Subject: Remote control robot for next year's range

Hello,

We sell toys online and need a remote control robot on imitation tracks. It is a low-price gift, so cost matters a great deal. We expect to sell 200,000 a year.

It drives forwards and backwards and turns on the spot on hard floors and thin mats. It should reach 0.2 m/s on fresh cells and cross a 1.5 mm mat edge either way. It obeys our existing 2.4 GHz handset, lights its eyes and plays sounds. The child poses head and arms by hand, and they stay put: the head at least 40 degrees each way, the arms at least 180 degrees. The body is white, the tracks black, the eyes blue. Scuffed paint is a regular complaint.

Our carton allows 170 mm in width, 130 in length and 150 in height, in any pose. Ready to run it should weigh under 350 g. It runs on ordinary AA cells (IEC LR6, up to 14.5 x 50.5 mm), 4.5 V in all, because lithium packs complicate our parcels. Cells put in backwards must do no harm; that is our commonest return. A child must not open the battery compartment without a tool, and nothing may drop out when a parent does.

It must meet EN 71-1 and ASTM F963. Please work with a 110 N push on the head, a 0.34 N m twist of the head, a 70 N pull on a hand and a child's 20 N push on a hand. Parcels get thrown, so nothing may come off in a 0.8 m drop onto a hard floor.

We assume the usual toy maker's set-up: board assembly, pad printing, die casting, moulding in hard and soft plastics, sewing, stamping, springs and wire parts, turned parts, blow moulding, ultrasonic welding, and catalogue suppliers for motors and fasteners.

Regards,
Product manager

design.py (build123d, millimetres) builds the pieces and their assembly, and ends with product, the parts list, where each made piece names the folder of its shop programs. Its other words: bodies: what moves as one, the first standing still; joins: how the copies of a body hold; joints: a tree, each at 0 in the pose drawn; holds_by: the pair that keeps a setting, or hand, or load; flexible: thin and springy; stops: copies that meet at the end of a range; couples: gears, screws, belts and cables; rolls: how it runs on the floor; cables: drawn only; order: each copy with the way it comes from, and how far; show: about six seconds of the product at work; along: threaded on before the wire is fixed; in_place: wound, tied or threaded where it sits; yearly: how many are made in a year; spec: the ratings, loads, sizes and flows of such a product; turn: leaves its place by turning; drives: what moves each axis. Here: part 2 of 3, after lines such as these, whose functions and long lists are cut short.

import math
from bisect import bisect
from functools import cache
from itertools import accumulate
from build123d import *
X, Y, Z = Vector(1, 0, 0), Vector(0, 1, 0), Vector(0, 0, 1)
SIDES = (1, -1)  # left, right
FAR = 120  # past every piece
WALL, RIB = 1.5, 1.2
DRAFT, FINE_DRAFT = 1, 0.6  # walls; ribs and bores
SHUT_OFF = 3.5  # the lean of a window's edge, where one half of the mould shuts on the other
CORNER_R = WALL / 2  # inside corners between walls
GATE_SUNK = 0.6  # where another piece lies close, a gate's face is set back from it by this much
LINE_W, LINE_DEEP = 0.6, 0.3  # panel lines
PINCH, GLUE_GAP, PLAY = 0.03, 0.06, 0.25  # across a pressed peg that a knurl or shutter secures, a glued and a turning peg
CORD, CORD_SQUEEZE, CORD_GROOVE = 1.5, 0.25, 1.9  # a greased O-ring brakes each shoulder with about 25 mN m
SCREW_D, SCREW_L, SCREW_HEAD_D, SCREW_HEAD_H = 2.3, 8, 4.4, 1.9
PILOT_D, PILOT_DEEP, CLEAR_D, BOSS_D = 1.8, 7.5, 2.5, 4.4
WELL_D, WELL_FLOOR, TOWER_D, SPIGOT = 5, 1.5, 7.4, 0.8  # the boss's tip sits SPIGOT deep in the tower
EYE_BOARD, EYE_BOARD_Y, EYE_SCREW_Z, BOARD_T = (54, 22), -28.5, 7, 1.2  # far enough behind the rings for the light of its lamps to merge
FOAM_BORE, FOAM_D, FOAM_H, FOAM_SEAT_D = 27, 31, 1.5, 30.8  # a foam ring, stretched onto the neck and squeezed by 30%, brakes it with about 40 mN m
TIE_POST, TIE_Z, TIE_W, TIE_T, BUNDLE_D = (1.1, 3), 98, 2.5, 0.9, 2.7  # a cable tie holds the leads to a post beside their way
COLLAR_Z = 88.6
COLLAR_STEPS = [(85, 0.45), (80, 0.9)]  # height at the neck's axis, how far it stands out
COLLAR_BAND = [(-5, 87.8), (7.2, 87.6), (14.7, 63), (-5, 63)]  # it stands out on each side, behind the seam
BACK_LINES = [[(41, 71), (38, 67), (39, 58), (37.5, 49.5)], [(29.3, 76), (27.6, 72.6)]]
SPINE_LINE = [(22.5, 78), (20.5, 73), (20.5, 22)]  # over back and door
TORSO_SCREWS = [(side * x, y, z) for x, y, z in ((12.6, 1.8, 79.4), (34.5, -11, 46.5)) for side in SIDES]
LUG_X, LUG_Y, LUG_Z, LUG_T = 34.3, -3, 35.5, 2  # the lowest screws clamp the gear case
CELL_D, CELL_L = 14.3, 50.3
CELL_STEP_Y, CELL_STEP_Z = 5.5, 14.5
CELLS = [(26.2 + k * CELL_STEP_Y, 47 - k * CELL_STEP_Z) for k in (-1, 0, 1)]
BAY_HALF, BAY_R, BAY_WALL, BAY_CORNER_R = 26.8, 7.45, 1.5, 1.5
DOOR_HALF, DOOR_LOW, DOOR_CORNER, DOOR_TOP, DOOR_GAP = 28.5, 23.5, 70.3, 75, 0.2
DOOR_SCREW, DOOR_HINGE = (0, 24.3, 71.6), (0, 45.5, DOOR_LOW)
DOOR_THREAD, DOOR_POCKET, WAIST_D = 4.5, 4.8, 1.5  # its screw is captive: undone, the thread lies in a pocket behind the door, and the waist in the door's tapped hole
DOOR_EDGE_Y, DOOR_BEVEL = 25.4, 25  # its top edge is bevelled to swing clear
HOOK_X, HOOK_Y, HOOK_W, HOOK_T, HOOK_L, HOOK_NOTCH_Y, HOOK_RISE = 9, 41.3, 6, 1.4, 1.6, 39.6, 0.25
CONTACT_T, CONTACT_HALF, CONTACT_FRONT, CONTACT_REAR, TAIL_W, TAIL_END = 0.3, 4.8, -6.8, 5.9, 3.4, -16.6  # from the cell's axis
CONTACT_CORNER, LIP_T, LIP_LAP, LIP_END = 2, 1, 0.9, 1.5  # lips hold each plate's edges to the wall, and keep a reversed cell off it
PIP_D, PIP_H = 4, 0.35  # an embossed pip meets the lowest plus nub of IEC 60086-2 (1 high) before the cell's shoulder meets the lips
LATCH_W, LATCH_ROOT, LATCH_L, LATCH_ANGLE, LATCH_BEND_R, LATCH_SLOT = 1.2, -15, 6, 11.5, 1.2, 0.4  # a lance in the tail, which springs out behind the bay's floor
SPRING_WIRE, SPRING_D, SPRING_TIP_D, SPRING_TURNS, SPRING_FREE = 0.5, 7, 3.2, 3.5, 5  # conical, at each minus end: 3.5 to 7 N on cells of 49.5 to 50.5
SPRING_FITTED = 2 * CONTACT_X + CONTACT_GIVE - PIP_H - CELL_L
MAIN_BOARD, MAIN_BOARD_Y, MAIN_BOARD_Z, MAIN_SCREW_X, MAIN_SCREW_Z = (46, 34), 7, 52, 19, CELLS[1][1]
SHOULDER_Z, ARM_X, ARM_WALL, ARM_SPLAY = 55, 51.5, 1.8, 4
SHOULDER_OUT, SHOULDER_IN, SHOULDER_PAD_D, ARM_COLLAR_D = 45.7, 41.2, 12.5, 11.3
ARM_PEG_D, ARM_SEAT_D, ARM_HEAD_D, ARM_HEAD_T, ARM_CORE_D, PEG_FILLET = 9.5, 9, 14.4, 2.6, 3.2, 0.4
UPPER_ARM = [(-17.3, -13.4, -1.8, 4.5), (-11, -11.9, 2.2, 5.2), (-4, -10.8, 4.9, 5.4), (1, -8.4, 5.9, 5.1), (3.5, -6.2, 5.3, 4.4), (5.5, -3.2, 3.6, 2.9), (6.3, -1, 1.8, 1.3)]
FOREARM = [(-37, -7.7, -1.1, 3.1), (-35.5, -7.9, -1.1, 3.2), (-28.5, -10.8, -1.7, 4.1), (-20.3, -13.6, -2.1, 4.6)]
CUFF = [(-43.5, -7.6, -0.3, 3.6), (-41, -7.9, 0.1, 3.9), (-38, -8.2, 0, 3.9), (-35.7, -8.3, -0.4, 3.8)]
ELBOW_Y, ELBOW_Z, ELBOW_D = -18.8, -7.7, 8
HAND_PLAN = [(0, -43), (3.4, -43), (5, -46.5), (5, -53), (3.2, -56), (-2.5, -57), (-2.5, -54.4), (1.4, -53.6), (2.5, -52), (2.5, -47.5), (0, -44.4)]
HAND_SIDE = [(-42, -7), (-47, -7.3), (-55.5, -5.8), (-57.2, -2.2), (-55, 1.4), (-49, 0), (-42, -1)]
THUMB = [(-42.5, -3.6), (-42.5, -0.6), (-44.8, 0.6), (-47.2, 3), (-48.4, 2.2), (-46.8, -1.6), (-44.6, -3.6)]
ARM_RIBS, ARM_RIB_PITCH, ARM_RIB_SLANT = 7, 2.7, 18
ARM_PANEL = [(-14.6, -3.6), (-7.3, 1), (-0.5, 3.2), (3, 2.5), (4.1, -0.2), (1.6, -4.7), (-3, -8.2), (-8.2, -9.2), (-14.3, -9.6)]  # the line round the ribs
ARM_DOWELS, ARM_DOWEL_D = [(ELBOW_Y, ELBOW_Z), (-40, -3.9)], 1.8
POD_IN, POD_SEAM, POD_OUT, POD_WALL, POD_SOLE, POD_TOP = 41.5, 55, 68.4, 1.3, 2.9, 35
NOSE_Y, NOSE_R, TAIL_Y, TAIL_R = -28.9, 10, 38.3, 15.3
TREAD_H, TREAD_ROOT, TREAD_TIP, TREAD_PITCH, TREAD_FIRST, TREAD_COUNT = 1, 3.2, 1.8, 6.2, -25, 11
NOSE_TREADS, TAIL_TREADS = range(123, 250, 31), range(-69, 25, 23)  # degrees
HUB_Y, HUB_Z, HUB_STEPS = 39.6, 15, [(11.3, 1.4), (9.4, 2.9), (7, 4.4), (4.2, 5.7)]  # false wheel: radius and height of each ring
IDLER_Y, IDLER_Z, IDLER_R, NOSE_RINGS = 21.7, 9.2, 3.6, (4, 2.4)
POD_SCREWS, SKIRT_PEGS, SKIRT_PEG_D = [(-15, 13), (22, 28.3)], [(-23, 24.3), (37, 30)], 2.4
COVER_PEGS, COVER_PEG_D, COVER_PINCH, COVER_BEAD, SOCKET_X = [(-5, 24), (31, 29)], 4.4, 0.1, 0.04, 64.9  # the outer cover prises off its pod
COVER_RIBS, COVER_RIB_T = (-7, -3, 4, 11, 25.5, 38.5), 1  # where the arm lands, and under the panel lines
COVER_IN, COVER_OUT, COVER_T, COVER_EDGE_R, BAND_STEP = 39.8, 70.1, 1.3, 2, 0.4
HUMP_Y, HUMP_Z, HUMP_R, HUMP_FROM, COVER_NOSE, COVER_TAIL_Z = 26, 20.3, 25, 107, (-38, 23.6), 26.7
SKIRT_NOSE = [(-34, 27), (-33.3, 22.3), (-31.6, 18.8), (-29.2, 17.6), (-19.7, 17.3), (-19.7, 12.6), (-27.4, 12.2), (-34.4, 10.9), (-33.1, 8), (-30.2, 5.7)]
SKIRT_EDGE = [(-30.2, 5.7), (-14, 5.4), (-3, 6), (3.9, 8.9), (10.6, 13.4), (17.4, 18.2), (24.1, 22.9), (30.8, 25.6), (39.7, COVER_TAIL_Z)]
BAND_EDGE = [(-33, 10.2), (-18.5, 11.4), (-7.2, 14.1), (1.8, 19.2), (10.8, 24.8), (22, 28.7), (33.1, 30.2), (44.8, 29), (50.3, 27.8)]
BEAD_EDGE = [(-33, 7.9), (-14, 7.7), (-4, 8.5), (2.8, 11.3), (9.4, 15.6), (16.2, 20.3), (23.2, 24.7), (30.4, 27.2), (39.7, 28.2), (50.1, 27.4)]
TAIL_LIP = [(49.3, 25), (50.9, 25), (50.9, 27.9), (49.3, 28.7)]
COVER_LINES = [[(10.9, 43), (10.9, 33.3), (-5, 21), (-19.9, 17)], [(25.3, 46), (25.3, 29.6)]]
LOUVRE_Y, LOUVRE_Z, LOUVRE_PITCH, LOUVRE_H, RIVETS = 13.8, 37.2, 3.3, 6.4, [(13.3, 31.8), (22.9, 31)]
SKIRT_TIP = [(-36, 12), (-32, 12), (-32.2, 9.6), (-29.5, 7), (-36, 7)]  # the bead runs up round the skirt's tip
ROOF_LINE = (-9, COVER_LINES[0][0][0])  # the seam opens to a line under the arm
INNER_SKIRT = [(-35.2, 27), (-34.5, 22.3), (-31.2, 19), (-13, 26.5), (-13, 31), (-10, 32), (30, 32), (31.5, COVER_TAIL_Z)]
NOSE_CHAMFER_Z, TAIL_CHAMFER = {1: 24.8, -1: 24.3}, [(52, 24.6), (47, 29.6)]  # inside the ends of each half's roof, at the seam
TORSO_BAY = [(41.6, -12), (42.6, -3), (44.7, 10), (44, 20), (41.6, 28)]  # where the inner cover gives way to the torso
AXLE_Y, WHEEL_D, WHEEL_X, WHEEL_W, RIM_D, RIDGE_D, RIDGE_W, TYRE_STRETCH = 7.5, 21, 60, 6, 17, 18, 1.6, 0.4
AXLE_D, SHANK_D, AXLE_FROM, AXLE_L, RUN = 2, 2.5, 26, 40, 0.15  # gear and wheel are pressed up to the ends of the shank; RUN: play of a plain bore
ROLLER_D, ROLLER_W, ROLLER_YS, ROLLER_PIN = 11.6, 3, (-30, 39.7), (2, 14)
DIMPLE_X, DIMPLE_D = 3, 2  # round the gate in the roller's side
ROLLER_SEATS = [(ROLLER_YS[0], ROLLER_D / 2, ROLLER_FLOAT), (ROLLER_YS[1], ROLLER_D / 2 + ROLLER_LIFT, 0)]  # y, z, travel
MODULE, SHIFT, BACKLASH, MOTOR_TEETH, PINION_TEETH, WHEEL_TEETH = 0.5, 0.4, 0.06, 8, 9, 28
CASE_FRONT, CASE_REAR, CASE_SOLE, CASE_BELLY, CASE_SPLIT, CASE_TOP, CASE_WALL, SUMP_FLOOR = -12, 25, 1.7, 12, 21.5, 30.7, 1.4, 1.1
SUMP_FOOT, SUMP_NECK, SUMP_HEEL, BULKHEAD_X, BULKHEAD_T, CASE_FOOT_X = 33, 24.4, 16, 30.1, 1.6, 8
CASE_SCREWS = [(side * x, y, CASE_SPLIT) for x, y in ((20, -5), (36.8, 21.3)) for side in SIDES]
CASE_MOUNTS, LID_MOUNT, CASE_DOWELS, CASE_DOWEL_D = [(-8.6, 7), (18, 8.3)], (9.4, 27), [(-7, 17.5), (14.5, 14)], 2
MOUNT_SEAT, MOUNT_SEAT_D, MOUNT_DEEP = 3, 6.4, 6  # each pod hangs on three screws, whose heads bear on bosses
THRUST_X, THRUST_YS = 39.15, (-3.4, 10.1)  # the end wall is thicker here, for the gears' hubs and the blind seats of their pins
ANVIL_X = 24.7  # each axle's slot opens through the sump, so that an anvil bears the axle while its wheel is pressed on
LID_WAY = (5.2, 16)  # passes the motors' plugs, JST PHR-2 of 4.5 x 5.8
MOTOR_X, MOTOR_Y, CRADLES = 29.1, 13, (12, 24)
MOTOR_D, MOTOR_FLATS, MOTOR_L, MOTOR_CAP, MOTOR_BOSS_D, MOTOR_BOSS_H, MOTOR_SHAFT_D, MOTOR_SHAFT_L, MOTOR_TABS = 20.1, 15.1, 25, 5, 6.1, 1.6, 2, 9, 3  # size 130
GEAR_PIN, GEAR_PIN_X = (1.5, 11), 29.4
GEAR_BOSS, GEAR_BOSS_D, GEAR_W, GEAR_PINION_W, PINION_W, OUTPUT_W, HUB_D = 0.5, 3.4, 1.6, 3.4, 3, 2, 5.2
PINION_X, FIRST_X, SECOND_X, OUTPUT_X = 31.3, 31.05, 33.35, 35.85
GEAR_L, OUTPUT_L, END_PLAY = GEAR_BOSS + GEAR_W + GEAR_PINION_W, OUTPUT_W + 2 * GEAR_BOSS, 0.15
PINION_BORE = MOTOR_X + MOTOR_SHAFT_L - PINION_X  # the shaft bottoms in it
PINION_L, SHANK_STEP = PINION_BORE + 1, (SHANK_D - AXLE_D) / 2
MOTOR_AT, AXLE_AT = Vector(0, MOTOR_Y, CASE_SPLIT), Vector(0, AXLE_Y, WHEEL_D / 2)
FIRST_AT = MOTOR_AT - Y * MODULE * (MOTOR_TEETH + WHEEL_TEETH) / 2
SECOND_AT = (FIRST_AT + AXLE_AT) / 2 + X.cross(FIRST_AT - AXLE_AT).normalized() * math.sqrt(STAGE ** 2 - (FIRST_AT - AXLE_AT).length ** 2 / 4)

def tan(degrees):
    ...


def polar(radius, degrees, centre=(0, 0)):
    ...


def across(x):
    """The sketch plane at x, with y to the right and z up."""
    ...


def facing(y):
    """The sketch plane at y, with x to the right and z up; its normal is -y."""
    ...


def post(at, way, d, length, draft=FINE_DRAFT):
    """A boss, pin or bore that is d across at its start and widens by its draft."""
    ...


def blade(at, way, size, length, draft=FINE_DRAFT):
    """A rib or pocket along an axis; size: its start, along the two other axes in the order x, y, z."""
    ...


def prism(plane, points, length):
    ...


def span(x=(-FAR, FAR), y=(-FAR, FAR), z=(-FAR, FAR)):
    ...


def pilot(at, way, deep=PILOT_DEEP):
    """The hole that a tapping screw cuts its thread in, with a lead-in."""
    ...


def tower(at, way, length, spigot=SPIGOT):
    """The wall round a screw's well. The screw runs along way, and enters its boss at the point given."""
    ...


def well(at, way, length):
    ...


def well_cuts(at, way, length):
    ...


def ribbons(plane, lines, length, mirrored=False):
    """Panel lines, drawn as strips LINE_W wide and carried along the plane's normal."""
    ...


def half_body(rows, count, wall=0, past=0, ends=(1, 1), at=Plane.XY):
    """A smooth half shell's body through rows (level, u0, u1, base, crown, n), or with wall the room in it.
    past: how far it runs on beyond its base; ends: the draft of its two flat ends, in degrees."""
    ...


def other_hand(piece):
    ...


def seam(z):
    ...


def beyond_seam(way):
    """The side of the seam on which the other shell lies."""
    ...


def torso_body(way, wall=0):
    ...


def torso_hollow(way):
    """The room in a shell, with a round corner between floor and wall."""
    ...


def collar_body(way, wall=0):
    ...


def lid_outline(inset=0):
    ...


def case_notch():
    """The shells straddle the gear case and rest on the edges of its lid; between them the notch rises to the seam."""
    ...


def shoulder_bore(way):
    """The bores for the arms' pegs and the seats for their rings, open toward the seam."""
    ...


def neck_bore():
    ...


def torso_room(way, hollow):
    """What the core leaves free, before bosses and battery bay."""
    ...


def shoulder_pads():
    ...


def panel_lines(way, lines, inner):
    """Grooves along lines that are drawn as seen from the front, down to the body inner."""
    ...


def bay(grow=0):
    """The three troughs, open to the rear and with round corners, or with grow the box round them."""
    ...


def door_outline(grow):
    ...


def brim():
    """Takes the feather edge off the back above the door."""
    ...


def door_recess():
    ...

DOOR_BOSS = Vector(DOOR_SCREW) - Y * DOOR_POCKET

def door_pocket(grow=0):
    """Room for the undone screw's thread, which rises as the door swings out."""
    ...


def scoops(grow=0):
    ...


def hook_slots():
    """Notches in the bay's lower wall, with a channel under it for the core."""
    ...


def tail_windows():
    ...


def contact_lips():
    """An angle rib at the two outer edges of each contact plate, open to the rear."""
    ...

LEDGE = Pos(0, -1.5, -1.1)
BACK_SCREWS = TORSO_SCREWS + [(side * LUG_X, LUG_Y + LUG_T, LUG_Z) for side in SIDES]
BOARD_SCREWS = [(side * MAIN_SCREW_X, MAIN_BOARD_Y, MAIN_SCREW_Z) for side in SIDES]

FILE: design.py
def make_back():
    skin, inside = torso_body(1), torso_body(1, WALL)
    towers = [tower(at, -Y, 60, SPIGOT * (at in TORSO_SCREWS)) for at in BACK_SCREWS]
    door_boss = post(DOOR_BOSS, -Y, BOSS_D + 0.2, DOOR_THREAD + 2, -FINE_DRAFT) + door_pocket(RIB) + post(Vector(DOOR_SCREW) - Y * RIB, Y, TOWER_D + 2.8, 8)
    ledge = blade((0, FAR / 2, DOOR_LOW + 30), -Y, (2 * (DOOR_HALF + RIB) + 0.6, 60 + 2 * RIB + 0.4), FAR / 2, -FINE_DRAFT) - LEDGE * inside  # under the door
    with BuildPart() as box:  # the bay's walls
        add([bay(BAY_WALL), door_boss, blade((0, DOOR_SCREW[1] - 3.5, DOOR_TOP - 1.2), Y, (2 * TOWER_D, 4), 6)])
        add(hook_slots(), mode=Mode.SUBTRACT)
    with BuildPart() as room:
        add(torso_room(1, torso_hollow(1) - (ledge - hook_slots())))
        add(box.part, mode=Mode.SUBTRACT)
        add(towers, mode=Mode.SUBTRACT)
        add(scoops(WALL), mode=Mode.SUBTRACT)
    with BuildPart() as back:
        add(skin)
        add(panel_lines(1, [*BACK_LINES, SPINE_LINE], torso_body(1, LINE_DEEP)), mode=Mode.SUBTRACT)
        add(scoops(), mode=Mode.SUBTRACT)
        add([collar_body(1), collar_body(1, -COLLAR_STEPS[0][1]) & prism(across(-30), COLLAR_BAND, 60), *shoulder_pads()])
        add(room.part, mode=Mode.SUBTRACT)
        add(beyond_seam(1), mode=Mode.SUBTRACT)
        add([stub & span(y=(-FAR, seam(at[2]) + 3)) for at, stub in zip(BACK_SCREWS, towers)])
        add([post(at, Y, BOSS_D, CELLS[1][0] - BAY_R - MAIN_BOARD_Y - 0.5) for at in BOARD_SCREWS])
        add([door_outline(0) - inside, brim()], mode=Mode.SUBTRACT)
        add([bay() - contact_lips(), case_notch(), shoulder_bore(1), neck_bore(), *tail_windows()], mode=Mode.SUBTRACT)
        add([door_recess(), door_pocket(), *pilot(DOOR_BOSS, -Y, DOOR_THREAD + 0.8), *(cut for at in BOARD_SCREWS for cut in pilot(at, Y, CELLS[1][0] - BAY_R - BAY_WALL - MAIN_BOARD_Y))], mode=Mode.SUBTRACT)
        add([cut for at in BACK_SCREWS for cut in well_cuts(at, -Y, 60)[:3 if at in TORSO_SCREWS else 2]], mode=Mode.SUBTRACT)
    return back.part


def door_bevel():
    with BuildSketch(facing(DOOR_EDGE_Y)) as above:
        with BuildLine():
            corners = [(side * DOOR_HALF, DOOR_CORNER + 2 * DOOR_GAP) for side in SIDES]
            ThreePointArc(corners[0], (0, DOOR_TOP - DOOR_GAP + 0.05), corners[1])
            Polyline(corners[1], (-DOOR_HALF, COLLAR_Z), (DOOR_HALF, COLLAR_Z), corners[0])
        make_face()
    return Solid.extrude(above.sketch.face(), Vector(0, -1, -tan(DOOR_BEVEL)) * 5)


def make_door():
    skin, inside = torso_body(1), torso_body(1, WALL - 0.1)
    with BuildPart() as door:
        add(door_outline(-DOOR_GAP) & skin)
        add(panel_lines(1, [SPINE_LINE], torso_body(1, LINE_DEEP)), mode=Mode.SUBTRACT)
        add(inside - tower(DOOR_SCREW, -Y, 10, 0) - [span((side * HOOK_X - HOOK_W / 2, side * HOOK_X + HOOK_W / 2), (HOOK_Y + 0.3, FAR), (DOOR_LOW, DOOR_LOW + 2.5)) for side in SIDES], mode=Mode.SUBTRACT)
        add([span((side * HOOK_X - HOOK_W / 2, side * HOOK_X + HOOK_W / 2), (HOOK_Y, HOOK_Y + HOOK_T), (DOOR_LOW - HOOK_L, DOOR_LOW + 2.5)) for side in SIDES])
        add([door_bevel(), post(DOOR_SCREW, -Y, TOWER_D, 3), well(DOOR_SCREW, -Y, 10), *pilot(Vector(DOOR_SCREW) + Y * WELL_FLOOR, -Y, 2)], mode=Mode.SUBTRACT)
    return door.part


def contact_outline(rows):
    """The blank for one cell, whose axis lies at y = z = 0, or for two with the bridge between them."""
    h, t, c = CONTACT_HALF, TAIL_W / 2, CONTACT_CORNER
    edge = [(CONTACT_REAR, h - c), (CONTACT_REAR - c, h), (CONTACT_FRONT + c, h), (CONTACT_FRONT, h - c), (CONTACT_FRONT, t), (TAIL_END + 0.6, t), (TAIL_END, t - 0.6)]
    leaf = edge + [(y, -z) for y, z in edge[::-1]]
    if rows == 1:
        return leaf
    lower = [(y + CELL_STEP_Y, z - CELL_STEP_Z) for y, z in leaf]
    return leaf[:-2] + [(CONTACT_REAR - 4, -h), (CONTACT_REAR - 4, h - CELL_STEP_Z)] + lower[2:] + lower[:2] + [(CONTACT_REAR, h - CELL_STEP_Z)]


LATCH_WINDOW = (LATCH_ROOT + LATCH_L + LATCH_SLOT, LATCH_ROOT - 0.2)
LATCH_PATH = [(-CONTACT_T / 2, LATCH_ROOT - 0.6), (-CONTACT_T / 2, LATCH_ROOT), polar(LATCH_L, 90 + LATCH_ANGLE, (-CONTACT_T / 2, LATCH_ROOT))]


def contact(rows):
    with BuildPart() as strip:
        add(prism(across(-CONTACT_T), contact_outline(rows), CONTACT_T))
        for k in range(rows):
            step = Pos(0, k * CELL_STEP_Y, -k * CELL_STEP_Z)
            add(step * span(y=LATCH_WINDOW, z=(-LATCH_W / 2 - LATCH_SLOT, LATCH_W / 2 + LATCH_SLOT)), mode=Mode.SUBTRACT)
            with BuildSketch(Plane(step.position - Z * LATCH_W / 2)):
                with BuildLine():
                    FilletPolyline(LATCH_PATH, radius=LATCH_BEND_R + CONTACT_T / 2)
                trace(line_width=CONTACT_T)
            extrude(amount=LATCH_W, dir=Z)
        plus = Vector(0, CELL_STEP_Y, -CELL_STEP_Z) * (rows - 1)  # the pip stands on the lowest leaf
        add(post(plus - X * CONTACT_T, -X, PIP_D + 2 * PIP_H, PIP_H, -45))
        add(post(plus, -X, PIP_D + 2 * PIP_H, PIP_H, -45), mode=Mode.SUBTRACT)
    return strip.part


def make_end_contact():
    return contact(1)


def make_left_bridge_contact():
    return contact(2)


def make_right_bridge_contact():
    return other_hand(contact(2))


# ---------------------------------------------------------------- arms; way is 1 for the outer half and -1 for the inner

ALONG_ARM = Plane((0, 0, 0), x_dir=Z, z_dir=Y)


@cache
def limb(rows, way, wall=0):
    return half_body([(y, low, high, 0, way * half, 2.4) for y, low, high, half in rows], 14, wall, 0.2 + wall / 4, (2, 2), ALONG_ARM)


def arm_rooms(way, wall):
    """The hollows of upper arm and forearm."""
    grow = 2 * (ARM_WALL - wall)
    return [limb(tuple(rows), way, wall) & blade((way * 6, y, 0), -X * way, (length + grow, FAR), 8, 2) for rows, y, length in ((UPPER_ARM[:6], -7, 17.4), (FOREARM[1:], -27.8, 11.6))]


def arm_half(way, *drums):
    with BuildPart() as half:
        add([*(limb(tuple(rows), way) for rows in (UPPER_ARM, FOREARM, CUFF)), *drums])
        add(post((0, ELBOW_Y - 2, ELBOW_Z), Y, ELBOW_D, 4, 0))
        add([Solid.make_torus(ELBOW_D / 2 - 0.1, 0.5, Plane((0, ELBOW_Y + k * 0.65, ELBOW_Z), z_dir=Y)) for k in SIDES])
        add(arm_rooms(way, ARM_WALL), mode=Mode.SUBTRACT)
        add(span(x=(0, -way * FAR)), mode=Mode.SUBTRACT)
    return half.part


def make_left_arm_outer():
    rim = Edge.make_spline([(y, z, 0) for y, z in ARM_PANEL], periodic=True)
    field = Edge.make_spline([rim @ (k / 24) + (rim % (k / 24)).cross(Z) * LINE_W for k in range(24)], periodic=True)
    with BuildPart() as grooves:
        with BuildSketch(across(1)):
            with Locations([(-13 + k * ARM_RIB_PITCH, -4) for k in range(ARM_RIBS)]):
                Rectangle(LINE_W, 30, rotation=ARM_RIB_SLANT)
            add(Face.make_rect(FAR, FAR) - Face(Wire([field])))
            add(Face(Wire([rim])), mode=Mode.INTERSECT)
        extrude(amount=8)
        add(Pos(-0.4, 0, 0) * limb(tuple(UPPER_ARM), 1), mode=Mode.SUBTRACT)
    with BuildPart() as hand:
        add(prism(Plane.XY.offset(-10), HAND_PLAN, 15))
        with BuildSketch(across(-3)):
            Polygon(HAND_SIDE[::-1], align=None)
        extrude(amount=9, taper=DRAFT, mode=Mode.INTERSECT)
        add([span((4.7, 6), (-57, -49), (z - 0.25, z + 0.25)) for z in (-3.9, -1.5)] + [span((4.6, 6), (-52.3, -51.7))], mode=Mode.SUBTRACT)  # fingers and knuckles
    with BuildPart() as arm:
        add([arm_half(1), hand.part])
        add(grooves.part, mode=Mode.SUBTRACT)
        add([post((-1, y, z), X, ARM_DOWEL_D + 0.1, 3.3, 0) for y, z in ARM_DOWELS], mode=Mode.SUBTRACT)
    return arm.part


PEG_NECK = (SHOULDER_IN - 0.1 - ARM_X, SHOULDER_OUT + 0.1 - ARM_X)  # the peg's journal, from its head to the arm's collar
ON_PEG = Rot(0, 0, -ARM_SPLAY)
ARM_CORE_AT = Vector(PEG_NECK[0], 0.5, 0)


def arm_peg():
    """Journal, ring seat and head, with round corners."""
    head, collar = PEG_NECK
    step, r, seat = head + CORD_GROOVE, ARM_PEG_D / 2, ARM_SEAT_D / 2
    with BuildPart() as peg:
        with BuildSketch() as outline:
            Polygon((head - ARM_HEAD_T, 0), (collar + 1, 0), (collar + 1, r + 0.5), (collar, r + 0.5), (collar, r), (step, r), (step - 0.4, seat), (head, seat),
                    (head - 0.03, ARM_HEAD_D / 2), (head - ARM_HEAD_T, ARM_HEAD_D / 2 - ARM_HEAD_T * tan(ARM_SPLAY + 1)), align=None)
            for corner, radius in (((collar, r), PEG_FILLET), ((head, seat), CORD / 2)):
                fillet(outline.vertices().sort_by_distance(corner)[0], radius)
        revolve(axis=Axis.X)
    return ON_PEG * peg.part


def make_left_arm_inner():
    collar = post((PEG_NECK[1] - 1, ARM_CORE_AT.Y, 0), X, ARM_COLLAR_D, 6) & ON_PEG * span(x=(PEG_NECK[1], FAR))
    with BuildPart() as arm:
        add(arm_half(-1, collar))
        with BuildSketch(across(0).reverse()):
            Polygon([(y, -z) for y, z in THUMB], align=None)
        extrude(amount=2.8, dir=-X, taper=2)
        add(arm_peg())
        add(post(ARM_CORE_AT, X, ARM_CORE_D, 12), mode=Mode.SUBTRACT)
        add([post((2, y, z), -X, ARM_DOWEL_D, 2.5, 0) for y, z in ARM_DOWELS])
    return arm.part


def make_right_arm_outer():
    return other_hand(make_left_arm_outer())


def make_right_arm_inner():
    return other_hand(make_left_arm_inner())


# ---------------------------------------------------------------- pods; way is 1 for the outer half and -1 for the inner

NOSE, TAIL, HUMP = (NOSE_Y, POD_SOLE + NOSE_R), (TAIL_Y, POD_SOLE + TAIL_R), (HUMP_Y, HUMP_Z)


def from_seam(outline, way, length, draft=DRAFT):
    """An outline in y and z, carried from the pod's seam to one side with draft."""
    with BuildPart() as half:
        extrude(Plane.YZ * outline, length, dir=X, taper=draft)
        if way < 0:
            mirror(about=Plane.YZ, mode=Mode.REPLACE)
    return Pos(POD_SEAM, 0, 0) * half.solid()


def track_outline(inset=0):
    under = HUMP_R - COVER_T - 0.4
    with BuildSketch() as outline:
        with BuildLine():
            Line(polar(NOSE_R, 270, NOSE), polar(TAIL_R, 270, TAIL))
            ThreePointArc(*(polar(TAIL_R, a, TAIL) for a in (270, 330, 30)))
            Line(polar(TAIL_R, 30, TAIL), polar(under, 14, HUMP))
            ThreePointArc(*(polar(under, a, HUMP) for a in (14, 26, 39)))
            Polyline(polar(under, 39, HUMP), (-4, POD_TOP), (-33, 23.7), polar(NOSE_R, 114, NOSE))
            ThreePointArc(*(polar(NOSE_R, a, NOSE) for a in (114, 190, 270)))
        make_face()
        if inset:
            offset(amount=-inset, kind=Kind.INTERSECTION)
    return outline.face()


def treads(way, length):
    places = [(TREAD_FIRST + k * TREAD_PITCH, POD_SOLE, 270) for k in range(TREAD_COUNT)]
    places += [(*polar(NOSE_R, a, NOSE), a) for a in NOSE_TREADS] + [(*polar(TAIL_R, a, TAIL), a) for a in TAIL_TREADS]
    rib = Face(Wire.make_polygon([(-0.7, -TREAD_ROOT / 2 - 0.5), (TREAD_H, -TREAD_TIP / 2), (TREAD_H, TREAD_TIP / 2), (-0.7, TREAD_ROOT / 2 + 0.5)]))
    return [from_seam(Pos(y, z) * Rot(0, 0, a) * rib, way, length) for y, z, a in places]


def pod_width(way):
    return POD_OUT - POD_SEAM if way > 0 else POD_SEAM - POD_IN


def oblong(x, y, z, way, d, travel, length, draft=FINE_DRAFT):
    """A post along x that is drawn out upward by travel."""
    if not travel:
        return post((x, y, z), X * way, d, length, draft)
    with BuildPart() as slot:
        with BuildSketch(Plane((x, y, z + travel / 2), x_dir=Z, z_dir=X * way)):
            SlotCenterToCenter(travel, d)
        extrude(amount=length, taper=-draft)
    return slot.solid()


def roller_slots(way):
    return [oblong(POD_SEAM + way * (ROLLER_W / 2 + 0.25), y, z, -way, ROLLER_D + 1, travel, 3, 0) for y, z, travel in ROLLER_SEATS]


def wheel_slot():
    return blade((WHEEL_X + WHEEL_W / 2 + 0.8, AXLE_Y, POD_SOLE), -X, (WHEEL_D - 2, 6), 12, SHUT_OFF)


def roller_hubs(way):
    return [oblong(POD_SEAM + way * (ROLLER_W / 2 + 0.25), y, z, way, BOSS_D + (-0.2 if travel else 0.2), travel, 15) for y, z, travel in ROLLER_SEATS]


def pin_seats(way):
    """The rear pin is held, the front one is free in its slot."""
    return [oblong(POD_SEAM + way * (ROLLER_PIN[1] / 2 + 0.2), y, z, -way, ROLLER_PIN[0] + (0.1 if travel else 0.03), travel, ROLLER_PIN[1] / 2) for y, z, travel in ROLLER_SEATS]


def pod_room(way):
    """The room in a half, with round corners."""
    with BuildPart() as room:
        add(from_seam(track_outline(POD_WALL), way, pod_width(way) - WALL))
        fillet(room.edges() - room.faces().sort_by(Axis.X)[0 if way > 0 else -1].edges(), CORNER_R)
    return room.part


def pod_half(way, posts):
    """The hollow half with its treads, the bosses for the rollers' pins and the given posts."""
    with BuildPart() as half:
        add(from_seam(track_outline(), way, pod_width(way)))
        add(treads(way, pod_width(way) - 0.4))
        add(pod_room(way) - (roller_hubs(way) + posts), mode=Mode.SUBTRACT)
        add(roller_slots(way) + pin_seats(way), mode=Mode.SUBTRACT)
    return half.part


def nose_rings(x, way):
    with BuildPart() as rings:
        with BuildSketch(across(x)):
            with Locations((NOSE_Y + 2, NOSE[1] + 5.5)):
                for r in NOSE_RINGS:
                    Circle(r)
                    Circle(r - LINE_W, mode=Mode.SUBTRACT)
        extrude(amount=-way * (LINE_DEEP + 0.2))
    return rings.part


def hub_cone(inset):
    with BuildPart() as cone:
        with BuildSketch(Plane((POD_OUT - 0.4, HUB_Y, HUB_Z))):
            if inset:
                Polygon((-2, 0), (HUB_STEPS[-1][1] - inset, 0), (HUB_STEPS[-1][1] - inset, 1.8), (-0.6, HUB_STEPS[0][0] - inset), (-2, HUB_STEPS[0][0] - inset + 0.1), align=None)
            else:
                rings = [point for (r, h), low in zip(HUB_STEPS, [-0.3] + [h for _, h in HUB_STEPS]) for point in ((low + 0.5 * (low > 0), r), (h - 0.1, r - 0.6))]
                with BuildLine():
                    Polyline((HUB_STEPS[-1][1] + 0.8, 0.5), (HUB_STEPS[-1][1] + 0.8, 0), (-0.3, 0), *rings)
                    TangentArc((HUB_STEPS[-1][1] + 0.8, 0.5), rings[-1], tangent=(-0.1, 1))
                make_face()
        revolve(axis=Axis((0, HUB_Y, HUB_Z), X))
    return cone.part


def pod_screws():
    return [(POD_SEAM + SPIGOT, y, z) for y, z in POD_SCREWS]


def peg_holes():
    d = COVER_PEG_D - COVER_PINCH
    return [post((x, y, z), X, d, length, draft) for y, z in COVER_PEGS for x, length, draft in ((SOCKET_X, 5, FINE_DRAFT), (POD_OUT - 0.7, 0.6, 35))]


def make_left_pod_outer():
    sockets = [post((SOCKET_X, y, z), X, COVER_PEG_D + 2.2, 3) for y, z in COVER_PEGS]
    bearing = post((WHEEL_X + WHEEL_W / 2 + 0.8, AXLE_Y, WHEEL_D / 2), X, BOSS_D + 0.4, 4)
    with BuildPart() as pod:
        add(pod_half(1, [bearing, *sockets, *(tower(at, -X, 15) for at in pod_screws())]))
        extrude(across(POD_OUT) * track_outline(2), LINE_DEEP, dir=-X, mode=Mode.SUBTRACT)  # the side lies below the band's edge
        add(hub_cone(0))
        with BuildSketch(across(POD_OUT - 0.5)):  # idler arm and its guard
            with BuildLine():
                arc = CenterArc((IDLER_Y, IDLER_Z), IDLER_R, 205, 310)
                Polyline(arc @ 1, (IDLER_Y - 6.7, IDLER_Z), (IDLER_Y - 6.7, IDLER_Z - 1.2), arc @ 0)
            make_face()
        extrude(amount=1.2, dir=X, taper=10)
        add(post((POD_OUT, IDLER_Y, IDLER_Z), X, 5, 1.6, -25))
        with BuildSketch(across(POD_OUT - 0.5)):
            SlotArc(Edge.make_three_point_arc(*(polar(IDLER_R + 3.6, a, (IDLER_Y - 1.5, IDLER_Z)) for a in (40, 75, 110))), 1)
        extrude(amount=0.6, dir=X)
        add([hub_cone(1.7) - roller_hubs(1), wheel_slot(), nose_rings(POD_OUT, 1), post((POD_SEAM, AXLE_Y, WHEEL_D / 2), X, AXLE_D + RUN, AXLE_FROM + AXLE_L + 0.5 - POD_SEAM, 0)], mode=Mode.SUBTRACT)
        add(peg_holes(), mode=Mode.SUBTRACT)
        add([cut for at in pod_screws() for cut in well_cuts(at, -X, 15)], mode=Mode.SUBTRACT)
    return pod.part


def make_left_pod_inner():
    mounts = [(POD_IN + MOUNT_SEAT, y, z) for y, z in (*CASE_MOUNTS, LID_MOUNT)]
    stay = blade((POD_IN + MOUNT_SEAT - 0.2, LID_MOUNT[0], (POD_SOLE + POD_TOP) / 2 + 6), -X, (RIB, POD_TOP - POD_SOLE - 9), MOUNT_SEAT)  # from above the axle past the top screw to the roof
    with BuildPart() as pod:
        add(pod_half(-1, [stay, *(post(at, -X, MOUNT_SEAT_D, MOUNT_SEAT, 10) for at in mounts)]))
        add([post(at, -X, BOSS_D, pod_width(-1)) for at in pod_screws()] + [post((POD_IN - 1.2, y, z), X, CASE_DOWEL_D, 2, 0) for y, z in CASE_DOWELS])
        add([nose_rings(POD_IN, -1), *(cut for at in pod_screws() for cut in pilot(at, -X, pod_width(-1) + SPIGOT - WALL))], mode=Mode.SUBTRACT)
        with BuildSketch(across(POD_IN)):
            with Locations(*CASE_MOUNTS, LID_MOUNT, *SKIRT_PEGS):
                Circle(CLEAR_D / 2)
            with Locations((AXLE_Y, WHEEL_D / 2)):
                Circle(SHANK_D / 2 + 0.3)
        extrude(amount=MOUNT_SEAT, mode=Mode.SUBTRACT)
    return pod.part


def make_right_pod_outer():
    return other_hand(make_left_pod_outer())


def make_right_pod_inner():
    return other_hand(make_left_pod_inner())


def cover_width(way):
    return COVER_OUT - POD_SEAM if way > 0 else POD_SEAM - COVER_IN


@cache
def cover_body(way, inset=0):
    """The wedge that a cover half is cut from; it runs on below the skirt's edge."""
    r, crest = HUMP_R - inset, polar(HUMP_R - inset, HUMP_FROM, HUMP)
    nose = (COVER_NOSE[0] + 0.4 * inset, COVER_NOSE[1] - 0.92 * inset)
    with BuildSketch() as outline:
        with BuildLine():
            ThreePointArc(polar(r, 0, HUMP), polar(r, 50, HUMP), crest)
            TangentArc(crest, nose, tangent=polar(1, HUMP_FROM + 90))
            Polyline(nose, (nose[0], 0), (HUMP_Y + r, 0), polar(r, 0, HUMP))
        make_face()
    with BuildPart() as body:
        add(from_seam(outline.face(), way, cover_width(way) - inset * WALL / COVER_T, 0.8))
        side = body.faces().sort_by(Axis.X)[-1 if way > 0 else 0]
        fillet([e for e in side.edges() if e.center().Z > 5 and e.center().Y > nose[0] + 1], max(COVER_EDGE_R - inset, 0.3))
    return body.part

def cover_room(way):
    """The room under a cover half. Chamfers inside the roof's nose and tail run out at the side wall, so that the mould shuts on leaning faces."""
    front, z = COVER_NOSE[0] - 1, NOSE_CHAMFER_Z[way]
    ends = Face(Wire.make_polygon([(front, -2), (TAIL_CHAMFER[0][0], -2), *TAIL_CHAMFER, (NOSE_Y, z), (front, z)]))
    return cover_body(way, COVER_T) + from_seam(ends, way, cover_width(way) - WALL, SHUT_OFF)


def cover_ribs(way):
    """The roof stands on the pod, and so bears a thumb or the arm."""
    pod = from_seam(track_outline(), way, 18)
    return [blade((POD_SEAM + way * 0.5, y, POD_TOP + 3), X * way, (COVER_RIB_T, 20), 16) - pod for y in COVER_RIBS]


def tail_lip(way):
    return from_seam(Face(Wire.make_polygon(TAIL_LIP)), way, COVER_OUT - POD_SEAM - 0.7)


def cover_trim(way):
    """What lies ahead of and below a cover half."""
    with BuildPart() as trim:
        with BuildSketch(across(POD_SEAM)):
            with BuildLine():
                if way > 0:
                    Polyline(SKIRT_NOSE)
                    Spline(SKIRT_EDGE, tangents=[(1, -0.05), (1, 0)])
                else:
                    Polyline(INNER_SKIRT)
                first, last = (SKIRT_NOSE[0], SKIRT_EDGE[-1]) if way > 0 else (INNER_SKIRT[0], INNER_SKIRT[-1])
                Polyline(last, (60, COVER_TAIL_Z), (60, -5), (-45, -5), (-45, first[1]), first)
            make_face()
        extrude(amount=20, dir=(way, tan(DRAFT), tan(DRAFT)))
    return trim.part


def cover_peg():
    """A hollow peg along x, with a lead-in and a bead that comes out behind its socket."""
    r = COVER_PEG_D / 2
    with BuildPart() as peg:
        with BuildSketch():
            Polygon((5, r + 5 * tan(FINE_DRAFT)), (-0.05, r), (-0.3, r + COVER_BEAD), (-1, r - 0.2), (-1, r - 1), (5, r - 1.1), align=None)
        revolve(axis=Axis.X)
    return peg.part


def roof_line():
    return span((POD_SEAM - 1, POD_SEAM + LINE_W), ROOF_LINE, (POD_TOP - 5, FAR)) - Pos(-2, 0, 0) * cover_body(1, LINE_DEEP + 0.1)


def make_left_cover_outer():
    with BuildPart() as cover:
        add([cover_body(1), tail_lip(1)])
        add(ribbons(across(POD_SEAM + 0.5), COVER_LINES, 20) - cover_body(1, LINE_DEEP), mode=Mode.SUBTRACT)
        add(roof_line(), mode=Mode.SUBTRACT)
        for steps, edge in enumerate((BAND_EDGE, BEAD_EDGE), 1):  # the skirt flares in two steps
            with BuildSketch(across(COVER_OUT - 1)):
                with BuildLine():
                    Spline(edge)
                    Polyline(edge[-1], (edge[-1][0], 3), (-36, 3), (-36, edge[0][1]), edge[0])
                make_face()
            extrude(amount=1 + steps * BAND_STEP, dir=X)
        add(prism(across(COVER_OUT - 1), SKIRT_TIP, 1 + 2 * BAND_STEP))
        for k in range(3):  # louvres
            y, half = LOUVRE_Y + k * LOUVRE_PITCH, LOUVRE_H / 2 + 0.3 * k
            add(prism(Plane.XY.offset(LOUVRE_Z - half), [(COVER_OUT - 0.5, y), (COVER_OUT + 0.25, y + 0.1), (COVER_OUT + 0.8, y + LOUVRE_PITCH - 0.1), (COVER_OUT - 0.5, y + LOUVRE_PITCH + 0.2)], 2 * half))
        add([post((COVER_OUT - 0.2, y, z), X, 1.8, 0.6, -30) for y, z in RIVETS])
        add(cover_room(1) - cover_ribs(1) - [Pos(SOCKET_X, y, z) * cover_peg() for y, z in COVER_PEGS], mode=Mode.SUBTRACT)
        add(cover_trim(1), mode=Mode.SUBTRACT)
    return cover.part


def torso_bay():
    with BuildPart() as notch:
        with BuildSketch():
            with BuildLine():
                Spline(TORSO_BAY)
                Polyline(TORSO_BAY[-1], (0, TORSO_BAY[-1][1] + 1), (0, TORSO_BAY[0][1] - 1), TORSO_BAY[0])
            make_face()
        extrude(amount=FAR, dir=Z)
    return notch.part


def make_left_cover_inner():
    with BuildPart() as cover:
        add([cover_body(-1), tail_lip(-1)])
        add(ribbons(across(POD_SEAM - 20.5), [[(COVER_LINES[0][0][0], 45), (COVER_LINES[0][0][0], 38)]], 20) - cover_body(-1, LINE_DEEP), mode=Mode.SUBTRACT)
        add(cover_room(-1) - cover_ribs(-1) - [post((POD_IN + 2, y, z), -X, SKIRT_PEG_D, 4, 0) for y, z in SKIRT_PEGS], mode=Mode.SUBTRACT)
        add([cover_trim(-1), torso_bay()], mode=Mode.SUBTRACT)
    return cover.part


def make_right_cover_outer():
    return other_hand(make_left_cover_outer())


def make_right_cover_inner():
    return other_hand(make_left_cover_inner())



def tray_body(inset=0):
    floor, lean = CASE_SOLE + SUMP_FLOOR * inset / CASE_WALL, (CASE_SPLIT - CASE_SOLE) * tan(FINE_DRAFT)
    half = [(POD_IN - inset, CASE_SPLIT), (POD_IN - inset - lean * bool(inset), floor), (SUMP_FOOT + inset * 0.55, floor), (SUMP_NECK + inset * 0.45, CASE_BELLY + inset)]
    front, rear = CASE_FRONT + inset, CASE_REAR - inset
    side_view = [(front, CASE_SPLIT), (front + lean, floor + 2.5), (front + 2.7, floor), (SUMP_HEEL - inset * 0.7, floor), (rear - lean / 2, CASE_BELLY + inset * 0.4), (rear, CASE_SPLIT)]
    return prism(facing(FAR / 2), half + [(-x, z) for x, z in half[::-1]], FAR) & prism(across(-FAR / 2), side_view, FAR)


def lid_body(inset=0):
    return prism(across(-FAR / 2), lid_outline(inset), FAR) & blade((0, 0, CASE_SPLIT), Z, (2 * (POD_IN - inset), FAR), 12, -FINE_DRAFT * bool(inset))


def chambers(way):
    """The rooms for the motors and for each gear train, parted by bulkheads and with round corners, from the split down (-1) or up (1)."""
    with BuildPart() as rooms:
        add(lid_body(CASE_WALL) if way > 0 else tray_body(CASE_WALL))
        add([blade((side * BULKHEAD_X, 0, CASE_SPLIT), Z * way, (BULKHEAD_T, FAR), 22) for side in SIDES], mode=Mode.SUBTRACT)
        fillet(rooms.edges() - rooms.edges().filter_by_position(Axis.Z, CASE_SPLIT - 0.1, CASE_SPLIT + 0.1), CORNER_R)
    return rooms.part


def case_walls(way):
    """Thrust faces, motor cradles and the motors' back stops."""
    motor = can_outline(0.05)
    walls = []
    for side in SIDES:
        cradles = [blade((side * x, MOTOR_Y + 1, CASE_SPLIT), Z * way, (RIB, MOTOR_D + 4.6), 22) - Solid.extrude(across(-FAR / 2) * Pos(MOTOR_Y, CASE_SPLIT) * motor, X * FAR) for x in CRADLES]
        back_stop = blade((side * (MOTOR_X - MOTOR_L - 0.1 - RIB / 2), MOTOR_Y + 2, CASE_SPLIT + way * 4), Z * way, (RIB, 6), 18)
        thrust = blade((side * (THRUST_X + 1), sum(THRUST_YS) / 2, CASE_SPLIT), Z * way, (2, THRUST_YS[1] - THRUST_YS[0]), 22)
        walls += [thrust, back_stop, *cradles]
    return walls


def can_outline(grow):
    with BuildSketch() as outline:
        Circle(MOTOR_D / 2 + grow)
        Rectangle(MOTOR_D + 2, MOTOR_FLATS + 2 * grow, mode=Mode.INTERSECT)
    return outline.face()


PIN_SEAT_D, PIN_SEAT_END = GEAR_PIN[0] + 0.05, GEAR_PIN_X + GEAR_PIN[1] + END_PLAY
SHAFT_SEATS = [(FIRST_AT, PIN_SEAT_D, MOTOR_X - 0.2, PIN_SEAT_END), (SECOND_AT, PIN_SEAT_D, GEAR_PIN_X - END_PLAY, PIN_SEAT_END),
               (AXLE_AT, AXLE_D + RUN, ANVIL_X, SECOND_X), (AXLE_AT, SHANK_D + RUN, SECOND_X, POD_IN + 1)]  # place, bore, inner and outer end


def shaft_bores():
    bores = [post(at + X * side * start, X * side, d, end - start, 0) for at, d, start, end in SHAFT_SEATS for side in SIDES]
    return bores + [post(MOTOR_AT + X * side * (MOTOR_X - 0.5), X * side, MOTOR_BOSS_D + 0.1, 3, 0) for side in SIDES]


def shaft_slots():
    """The second pins and the axles drop into slots, which fingers of the lid close."""
    return [prism(across(min(side * start, side * end)), [(at.Y + way * (d / 2 + rise * tan(FINE_DRAFT)), at.Z + rise) for way, rise in ((-1, 0), (1, 0), (1, 13), (-1, 13))], end - start)
            for at, d, start, end in SHAFT_SEATS[1:] for side in SIDES]


def mount_holes(side):
    return [cut for y, z in CASE_MOUNTS for cut in pilot((side * POD_IN, y, z), -X * side, MOUNT_DEEP)] + [post((side * (POD_IN + 1), y, z), -X * side, CASE_DOWEL_D + 0.1, 2.8, 0) for y, z in CASE_DOWELS]


def make_gear_case():
    with BuildPart() as room:
        add(chambers(-1))
        add(case_walls(-1) + [post(at, -Z, BOSS_D - 0.2, 22) for at in CASE_SCREWS], mode=Mode.SUBTRACT)
        add([blade((x, y + 2, z), -Z, (BOSS_D - 1, 4), 22) for x, y, z in CASE_SCREWS[2:]], mode=Mode.SUBTRACT)  # ties to the rear wall
        for side in SIDES:
            add(blade((side * (GEAR_PIN_X - 0.6), SECOND_AT.Y, CASE_SPLIT), -Z, (2, 4.4), 22), mode=Mode.SUBTRACT)  # the second pin's end stop
            add([blade((side * (OUTPUT_X - END_PLAY - RIB / 2), AXLE_Y, AXLE_AT.Z - 0.5), -Z, (RIB, 4.4), 9),
                 blade((side * (BULKHEAD_X + OUTPUT_X - 1) / 2, AXLE_Y, AXLE_AT.Z - SHANK_D), -Z, (OUTPUT_X - 1 - BULKHEAD_X, RIB), 7)], mode=Mode.SUBTRACT)  # the output gear's thrust fork and its stay
            add(blade((side * (SECOND_X - END_PLAY - 1.6), SECOND_AT.Y, SECOND_AT.Z), -Z, (3.2, 3), 14), mode=Mode.SUBTRACT)  # the second gear's thrust rib
            add([post((side * POD_IN, y, z), -X * side, BOSS_D - 0.2, MOUNT_DEEP + RIB, 0) for y, z in CASE_MOUNTS]
                + [blade((side * (POD_IN - (MOUNT_DEEP + RIB) / 2), y, z), -Z, (MOUNT_DEEP + RIB, BOSS_D - 0.2), 6) for y, z in CASE_MOUNTS], mode=Mode.SUBTRACT)  # bosses for the pods
    with BuildPart() as case:
        add(tray_body())
        add([blade((side * CASE_FOOT_X, y, CASE_BELLY + WALL + 0.75), Z, (RIB, 4.4), CASE_SPLIT - CASE_BELLY - WALL - 0.75) for y in (CASE_FRONT - 0.4, CASE_REAR + 0.4) for side in SIDES])  # feet over the torso's floor
        add(room.part, mode=Mode.SUBTRACT)
        add(shaft_bores() + shaft_slots(), mode=Mode.SUBTRACT)
        add([cut for at in CASE_SCREWS for cut in pilot(at, -Z)] + mount_holes(1) + mount_holes(-1), mode=Mode.SUBTRACT)
    return case.part


def lid_hole(side):
    return pilot((side * POD_IN, *LID_MOUNT), -X * side, MOUNT_DEEP)


def make_gear_lid():
    bosses = [boss for side in SIDES for boss in (post((side * POD_IN, *LID_MOUNT), -X * side, BOSS_D - 0.2, MOUNT_DEEP + RIB, 0),
                                                  blade((side * (POD_IN - (MOUNT_DEEP + RIB) / 2), *LID_MOUNT), Z, (MOUNT_DEEP + RIB, BOSS_D - 0.2), 4))]  # for the pods' top screws
    walls = [(BULKHEAD_X - BULKHEAD_T / 2, BULKHEAD_X + BULKHEAD_T / 2), (THRUST_X, POD_IN)]
    fingers = [(at, d, max(start, a), min(end, b)) for at, d, start, end in SHAFT_SEATS[1:] for a, b in walls if start < b and end > a]
    with BuildPart() as lid:
        add(lid_body())
        add(chambers(1) - case_walls(1) - bosses - [tower(at, -Z, 12, 0) for at in CASE_SCREWS], mode=Mode.SUBTRACT)
        for side in SIDES:
            add([blade((side * (a + b) / 2, at.Y, at.Z + 0.3), Z, (b - a - 0.3, d - 0.1), CASE_SPLIT + 0.5 - at.Z - 0.3) for at, d, a, b in fingers])
            add(blade((side * (FIRST_X + GEAR_L + END_PLAY + 1.7), FIRST_AT.Y, CASE_SPLIT), Z, (3.4, 3.4), CASE_TOP - CASE_SPLIT - 1))  # the first gear's thrust rib
            add(blade((side * (LUG_X - 0.6), LUG_Y + LUG_T / 2, LUG_Z + 2.5), -Z, (6.4, LUG_T - 0.1), LUG_Z + 3 - CASE_TOP))  # the lug that the torso's screws clamp
            add([post((side * LUG_X, LUG_Y - 1, LUG_Z), Y, CLEAR_D, 5, 0), blade((side * LUG_X, LUG_Y, LUG_Z), Z, (CLEAR_D, 10), 4), *lid_hole(side)], mode=Mode.SUBTRACT)
        add(shaft_bores() + [blade((0, MOTOR_Y - 0.8, CASE_TOP - 2), Z, LID_WAY, 3)], mode=Mode.SUBTRACT)
        add([cut for at in CASE_SCREWS for cut in well_cuts(at, -Z, 12)[:2]], mode=Mode.SUBTRACT)
    return lid.part


def gear_outline(teeth):
    """Involute teeth at 20 degrees, the first on +x. Pinions are shifted out and stubbed, wheels shifted in."""
    shift = SHIFT if teeth < WHEEL_TEETH else -SHIFT
    pitch = MODULE * teeth / 2
    base, root, tip = pitch * math.cos(math.radians(20)), pitch + MODULE * (shift - 1.25), pitch + MODULE * (shift + (0.8 if shift > 0 else 1))
    involute = lambda r: math.tan(a := math.acos(base / r)) - a
    half = lambda r: math.degrees((math.pi / 2 + 2 * shift * tan(20) - BACKLASH / MODULE / 2) / teeth + involute(pitch) - involute(r))
    foot = max(base, root)
    radii = [foot + (tip - foot) * k for k in (0, 0.45, 1)]
    edges = []
    for k in range(teeth):
        at, following = 360 * k / teeth, 360 * (k + 1) / teeth
        rising, falling = [polar(r, at - half(r)) for r in radii], [polar(r, at + half(r)) for r in radii[::-1]]
        gap = [falling[-1], *([polar(root, at + half(foot)), polar(root, following - half(foot))] if root < foot else []), polar(foot, following - half(foot))]
        edges += [Edge.make_three_point_arc(*rising), Edge.make_line(rising[-1], falling[0]), Edge.make_three_point_arc(*falling), *map(Edge.make_line, gap, gap[1:])]
    return Face(Wire(edges))


def make_motor_pinion():
    """Only its closed hub is pressed on the knurled shaft; under the teeth the bore is a slip fit."""
    tight, free = (MOTOR_SHAFT_D - PINCH) / 2, MOTOR_SHAFT_D / 2 + 0.03
    with BuildPart() as pinion:
        extrude(gear_outline(MOTOR_TEETH), PINION_W)
        add(post((0, 0, PINION_W), Z, HUB_D + 0.2, PINION_L - PINION_W, -DRAFT))
        with BuildSketch(Plane.XZ):
            Polygon((0, 0), (free + 0.15, 0), (free, 0.3), (free, PINION_W), (tight, PINION_W + 0.4), (tight, PINION_BORE), (0, PINION_BORE), align=None)
        revolve(axis=Axis.Z, mode=Mode.SUBTRACT)
    return pinion.part


def make_compound_gear():
    with BuildPart() as gear:
        add(post((0, 0, 0), Z, GEAR_BOSS_D, GEAR_BOSS, 2))
        extrude(Pos(0, 0, GEAR_BOSS) * gear_outline(WHEEL_TEETH), GEAR_W)
        extrude(Pos(0, 0, GEAR_BOSS + GEAR_W) * gear_outline(PINION_TEETH), GEAR_PINION_W)
        Hole((GEAR_PIN[0] + 0.1) / 2)
    return gear.part


def make_output_gear():
    """Its hub stands out on both sides, takes the thrust and keeps the teeth clear."""
    with BuildPart() as gear:
        extrude(Pos(0, 0, GEAR_BOSS) * gear_outline(WHEEL_TEETH), OUTPUT_W)
        Cylinder(HUB_D / 2, OUTPUT_L, align=(Align.CENTER, Align.CENTER, Align.MIN))
        with Locations((0, 0, OUTPUT_L)):
            CounterSinkHole((AXLE_D - PINCH) / 2, SHANK_D / 2, counter_sink_angle=90)
    return gear.part


def steel_pin(d, length):
    with BuildPart() as pin:
        Cylinder(d / 2, length, align=(Align.CENTER, Align.CENTER, Align.MIN))
        chamfer(pin.edges().filter_by(GeomType.CIRCLE), d / 10)
    return pin.part


def axle_profile():
    """Radius and length from the inner end: the gear's seat, the shank and the wheel's seat."""
    r, point, gear, wheel = AXLE_D / 2, AXLE_D / 10, OUTPUT_X + OUTPUT_L - AXLE_FROM, WHEEL_X - WHEEL_W / 2 - AXLE_FROM
    return [(0, 0), (r - point, 0), (r, point), (r, gear - SHANK_STEP), (SHANK_D / 2, gear), (SHANK_D / 2, wheel), (r, wheel + SHANK_STEP), (r, AXLE_L - point), (r - point, AXLE_L), (0, AXLE_L)]


def make_axle():
    with BuildPart() as axle:
        with BuildSketch(Plane.XZ):
            Polygon(axle_profile(), align=None)
        revolve(axis=Axis.Z)
    return axle.part


def make_wheel():
    bore, rim, w, ridge = (AXLE_D - PINCH) / 2, RIM_D / 2, WHEEL_W / 2, RIDGE_W / 2
    half = [(bore, w - (SHANK_D / 2 - bore)), (SHANK_D / 2, w), (2.4, w), (2.5, 0.7), (rim - 1.4, 0.7), (rim - 1.3, w), (rim, w), (rim, ridge + 0.5), (RIDGE_D / 2, ridge)]
    with BuildPart() as wheel:
        with BuildSketch(Plane.XZ):
            Polygon([(r, -z) for r, z in half] + half[::-1], align=None)
        revolve(axis=Axis.Z)
    return wheel.part


def make_tyre():
    w, ridge = WHEEL_W / 2, RIDGE_W / 2
    groove, bore = (RIDGE_D - TYRE_STRETCH) / 2, (RIM_D - TYRE_STRETCH) / 2
    half = [(groove, ridge), (bore, ridge + 0.5), (bore, w), (WHEEL_D / 2 - 0.6, w), (WHEEL_D / 2 - 0.05, w - 0.6)]
    with BuildPart() as tyre:
        with BuildSketch(Plane.XZ):
            Polygon([(r, -z) for r, z in half] + [(WHEEL_D / 2, 0)] + half[::-1], align=None)
        revolve(axis=Axis.Z)
    return tyre.part


def make_roller():
    with BuildPart() as roller:
        Cylinder(ROLLER_D / 2, ROLLER_W)
        fillet(roller.edges().filter_by(GeomType.CIRCLE), ROLLER_W / 2 - 0.2)
        Hole((ROLLER_PIN[0] + RUN) / 2)
        add(post((DIMPLE_X, 0, ROLLER_W / 2 - GATE_SUNK), Z, DIMPLE_D, 1, 20), mode=Mode.SUBTRACT)
    return roller.part


# ---------------------------------------------------------------- circuit boards

BOARD_HOLE_D, BOARD_CORNER_R = 2.6, 2
SOCKETS = {"battery": (14.3, 12.5, 2, "XH"), "head": (0, 12.5, 6, "PH"), "left motor": (14, -12.5, 2, "PH"), "right motor": (-14, -12.5, 2, "PH")}  # middle, number of pins, series
JST = {"PH": (2, 6), "XH": (2.5, 7)}  # pitch and height of each series; the battery's plug fits no other socket
LEAD_D, EYE_PADS = 0.9, [(-1.8, 0), (1.8, 0)]
AERIAL_PAD, AERIAL_L, AERIAL_RISE, AERIAL_TURN = (-20, 13.5), 31, 10, 35  # a quarter wave at 2.4 GHz, turned clear of the board's screw
MAIN_HOLES = [(side * MAIN_SCREW_X, MAIN_SCREW_Z - MAIN_BOARD_Z) for side in SIDES]
EYE_HOLES = [(0, up * EYE_SCREW_Z) for up in SIDES]


def bare_board(size, holes):
    with BuildPart() as board:
        with BuildSketch():
            RectangleRounded(*size, BOARD_CORNER_R)
            with Locations(holes):
                Circle(BOARD_HOLE_D / 2, mode=Mode.SUBTRACT)
        extrude(amount=BOARD_T)
    return board.part


def make_main_board():
    return bare_board(MAIN_BOARD, MAIN_HOLES)


def make_eye_board():
    return bare_board(EYE_BOARD, EYE_HOLES)


# ---------------------------------------------------------------- bought parts

def pan_screw(shank):
    """shank: radius and height, from the tip up to the head."""
    with BuildPart() as screw:
        with BuildSketch(Plane.XZ):
            head = SCREW_HEAD_D / 2
            Polygon((0, shank[0][1]), *shank, (head, 0), (head, 1.1), (head - 0.75, SCREW_HEAD_H), (0, SCREW_HEAD_H), align=None)
        revolve(axis=Axis.Z)
        add([blade((0, 0, SCREW_HEAD_H - 1.1), Z, size, 1.2, 8) for size in ((2, 0.4), (0.4, 2))], mode=Mode.SUBTRACT)  # cross recess
    return screw.part


def make_screw():
    return pan_screw([(0.25, -SCREW_L), (SCREW_D / 2, 0.8 * SCREW_D - SCREW_L), (SCREW_D / 2, 0)])


WAIST_L = WELL_FLOOR + DOOR_POCKET
DOOR_SCREW_L = WAIST_L + DOOR_THREAD


def make_door_screw():
    r, waist = SCREW_D / 2, WAIST_D / 2
    return pan_screw([(waist, -DOOR_SCREW_L), (r, 0.7 - DOOR_SCREW_L), (r, -WAIST_L), (waist, -WAIST_L), (waist, 0)])


def o_ring(bore):
    with BuildPart() as ring:
        Torus((bore + CORD) / 2, CORD / 2)
    return ring.part


def make_foam_ring():
    with BuildPart() as ring:
        Cylinder(FOAM_D / 2, FOAM_H, align=(Align.CENTER, Align.CENTER, Align.MIN))
        Hole(FOAM_BORE / 2)
    return ring.part


def make_cable_tie():
    """As pulled tight round the leads and their post, with its tail cut off."""
    length = BUNDLE_D + TIE_POST[0] - 0.1
    with BuildPart() as tie:
        with BuildSketch() as loop:
            Rectangle(length, TIE_POST[1] - 0.15, align=(Align.MIN, Align.CENTER))
            fillet(loop.vertices().group_by(Axis.X)[0], BUNDLE_D / 2)
            inside = loop.face()
            offset(amount=TIE_T)
            add(inside, mode=Mode.SUBTRACT)
        extrude(amount=TIE_W / 2, both=True)
        add(blade((-TIE_T / 3, 0, 0), -X, (TIE_W + 1, TIE_W + 2), 4, 0))  # the lock
    return tie.part


def make_aerial():
    with BuildPart() as aerial:
        with BuildLine() as path:
            FilletPolyline((0, 0, 0), (0, 0, AERIAL_RISE), (0, AERIAL_RISE - AERIAL_L, AERIAL_RISE), radius=4)
        with BuildSketch():
            Circle(LEAD_D / 2)
        sweep(path=path.wire())
    return aerial.part


def make_cell():
    with BuildPart() as cell:
        Cylinder(CELL_D / 2, CELL_L - 1.2, align=(Align.CENTER, Align.CENTER, Align.MIN))
        chamfer(cell.edges().filter_by(GeomType.CIRCLE), 0.45)
        Cylinder(2.55, CELL_L, align=(Align.CENTER, Align.CENTER, Align.MIN))
    return cell.part


def make_cell_spring():
    """As fitted, standing on z = 0. Each turn nests in the one before, the first is flat, and the last curls in to the cell's middle."""
    foot, tip, low, high = (SPRING_D - SPRING_WIRE) / 2, (SPRING_TIP_D - SPRING_WIRE) / 2, SPRING_WIRE / 2 - 0.02, SPRING_FITTED - SPRING_WIRE / 2 + 0.02
    lifted = lambda turn: (1 - math.cos(math.pi * min(max((turn - 0.6) / (SPRING_TURNS - 0.8), 0), 1))) / 2
    coils = [(*polar(foot + (tip - foot) * k / 12 / SPRING_TURNS, 30 * k), low + (high - low) * lifted(k / 12)) for k in range(int(12 * SPRING_TURNS) + 1)]
    curl = [(*polar(tip / 2, 360 * SPRING_TURNS + 45 * k, polar(tip / 2, 360 * SPRING_TURNS)), high) for k in range(1, 6)]
    with BuildPart() as spring:
        with BuildLine():
            path = Spline(coils + curl)
        with BuildSketch(Plane(path @ 0, z_dir=path % 0)):
            Circle(SPRING_WIRE / 2)
        sweep(path=path, is_frenet=True)
    return spring.part


def make_motor():
    with BuildPart() as motor:
        extrude(can_outline(0), MOTOR_CAP - MOTOR_L)
        fillet(motor.faces().sort_by(Axis.Z)[-1].edges(), 0.9)
        extrude(Pos(0, 0, MOTOR_CAP - MOTOR_L) * can_outline(-0.5), -MOTOR_CAP)  # end cap
        add([post((0, 0, 0), Z, MOTOR_BOSS_D, MOTOR_BOSS_H, 0), post((0, 0, -MOTOR_L), -Z, MOTOR_BOSS_D, MOTOR_TABS / 2, 0)])
        add([blade((side * MOTOR_D / 3, 0, -MOTOR_L), -Z, (0.4, 2), MOTOR_TABS, 0) for side in SIDES])  # terminals
        add(post((0, 0, -2.6), Z, MOTOR_SHAFT_D + 0.04, 5, 0), mode=Mode.SUBTRACT)
    return motor.part


def make_motor_shaft():
    with BuildPart() as shaft:
        add(post((0, 0, -2.5), Z, MOTOR_SHAFT_D, MOTOR_SHAFT_L + 2.5, 0))
        chamfer(shaft.edges().group_by(Axis.Z)[-1], 0.2)
    return shaft.part
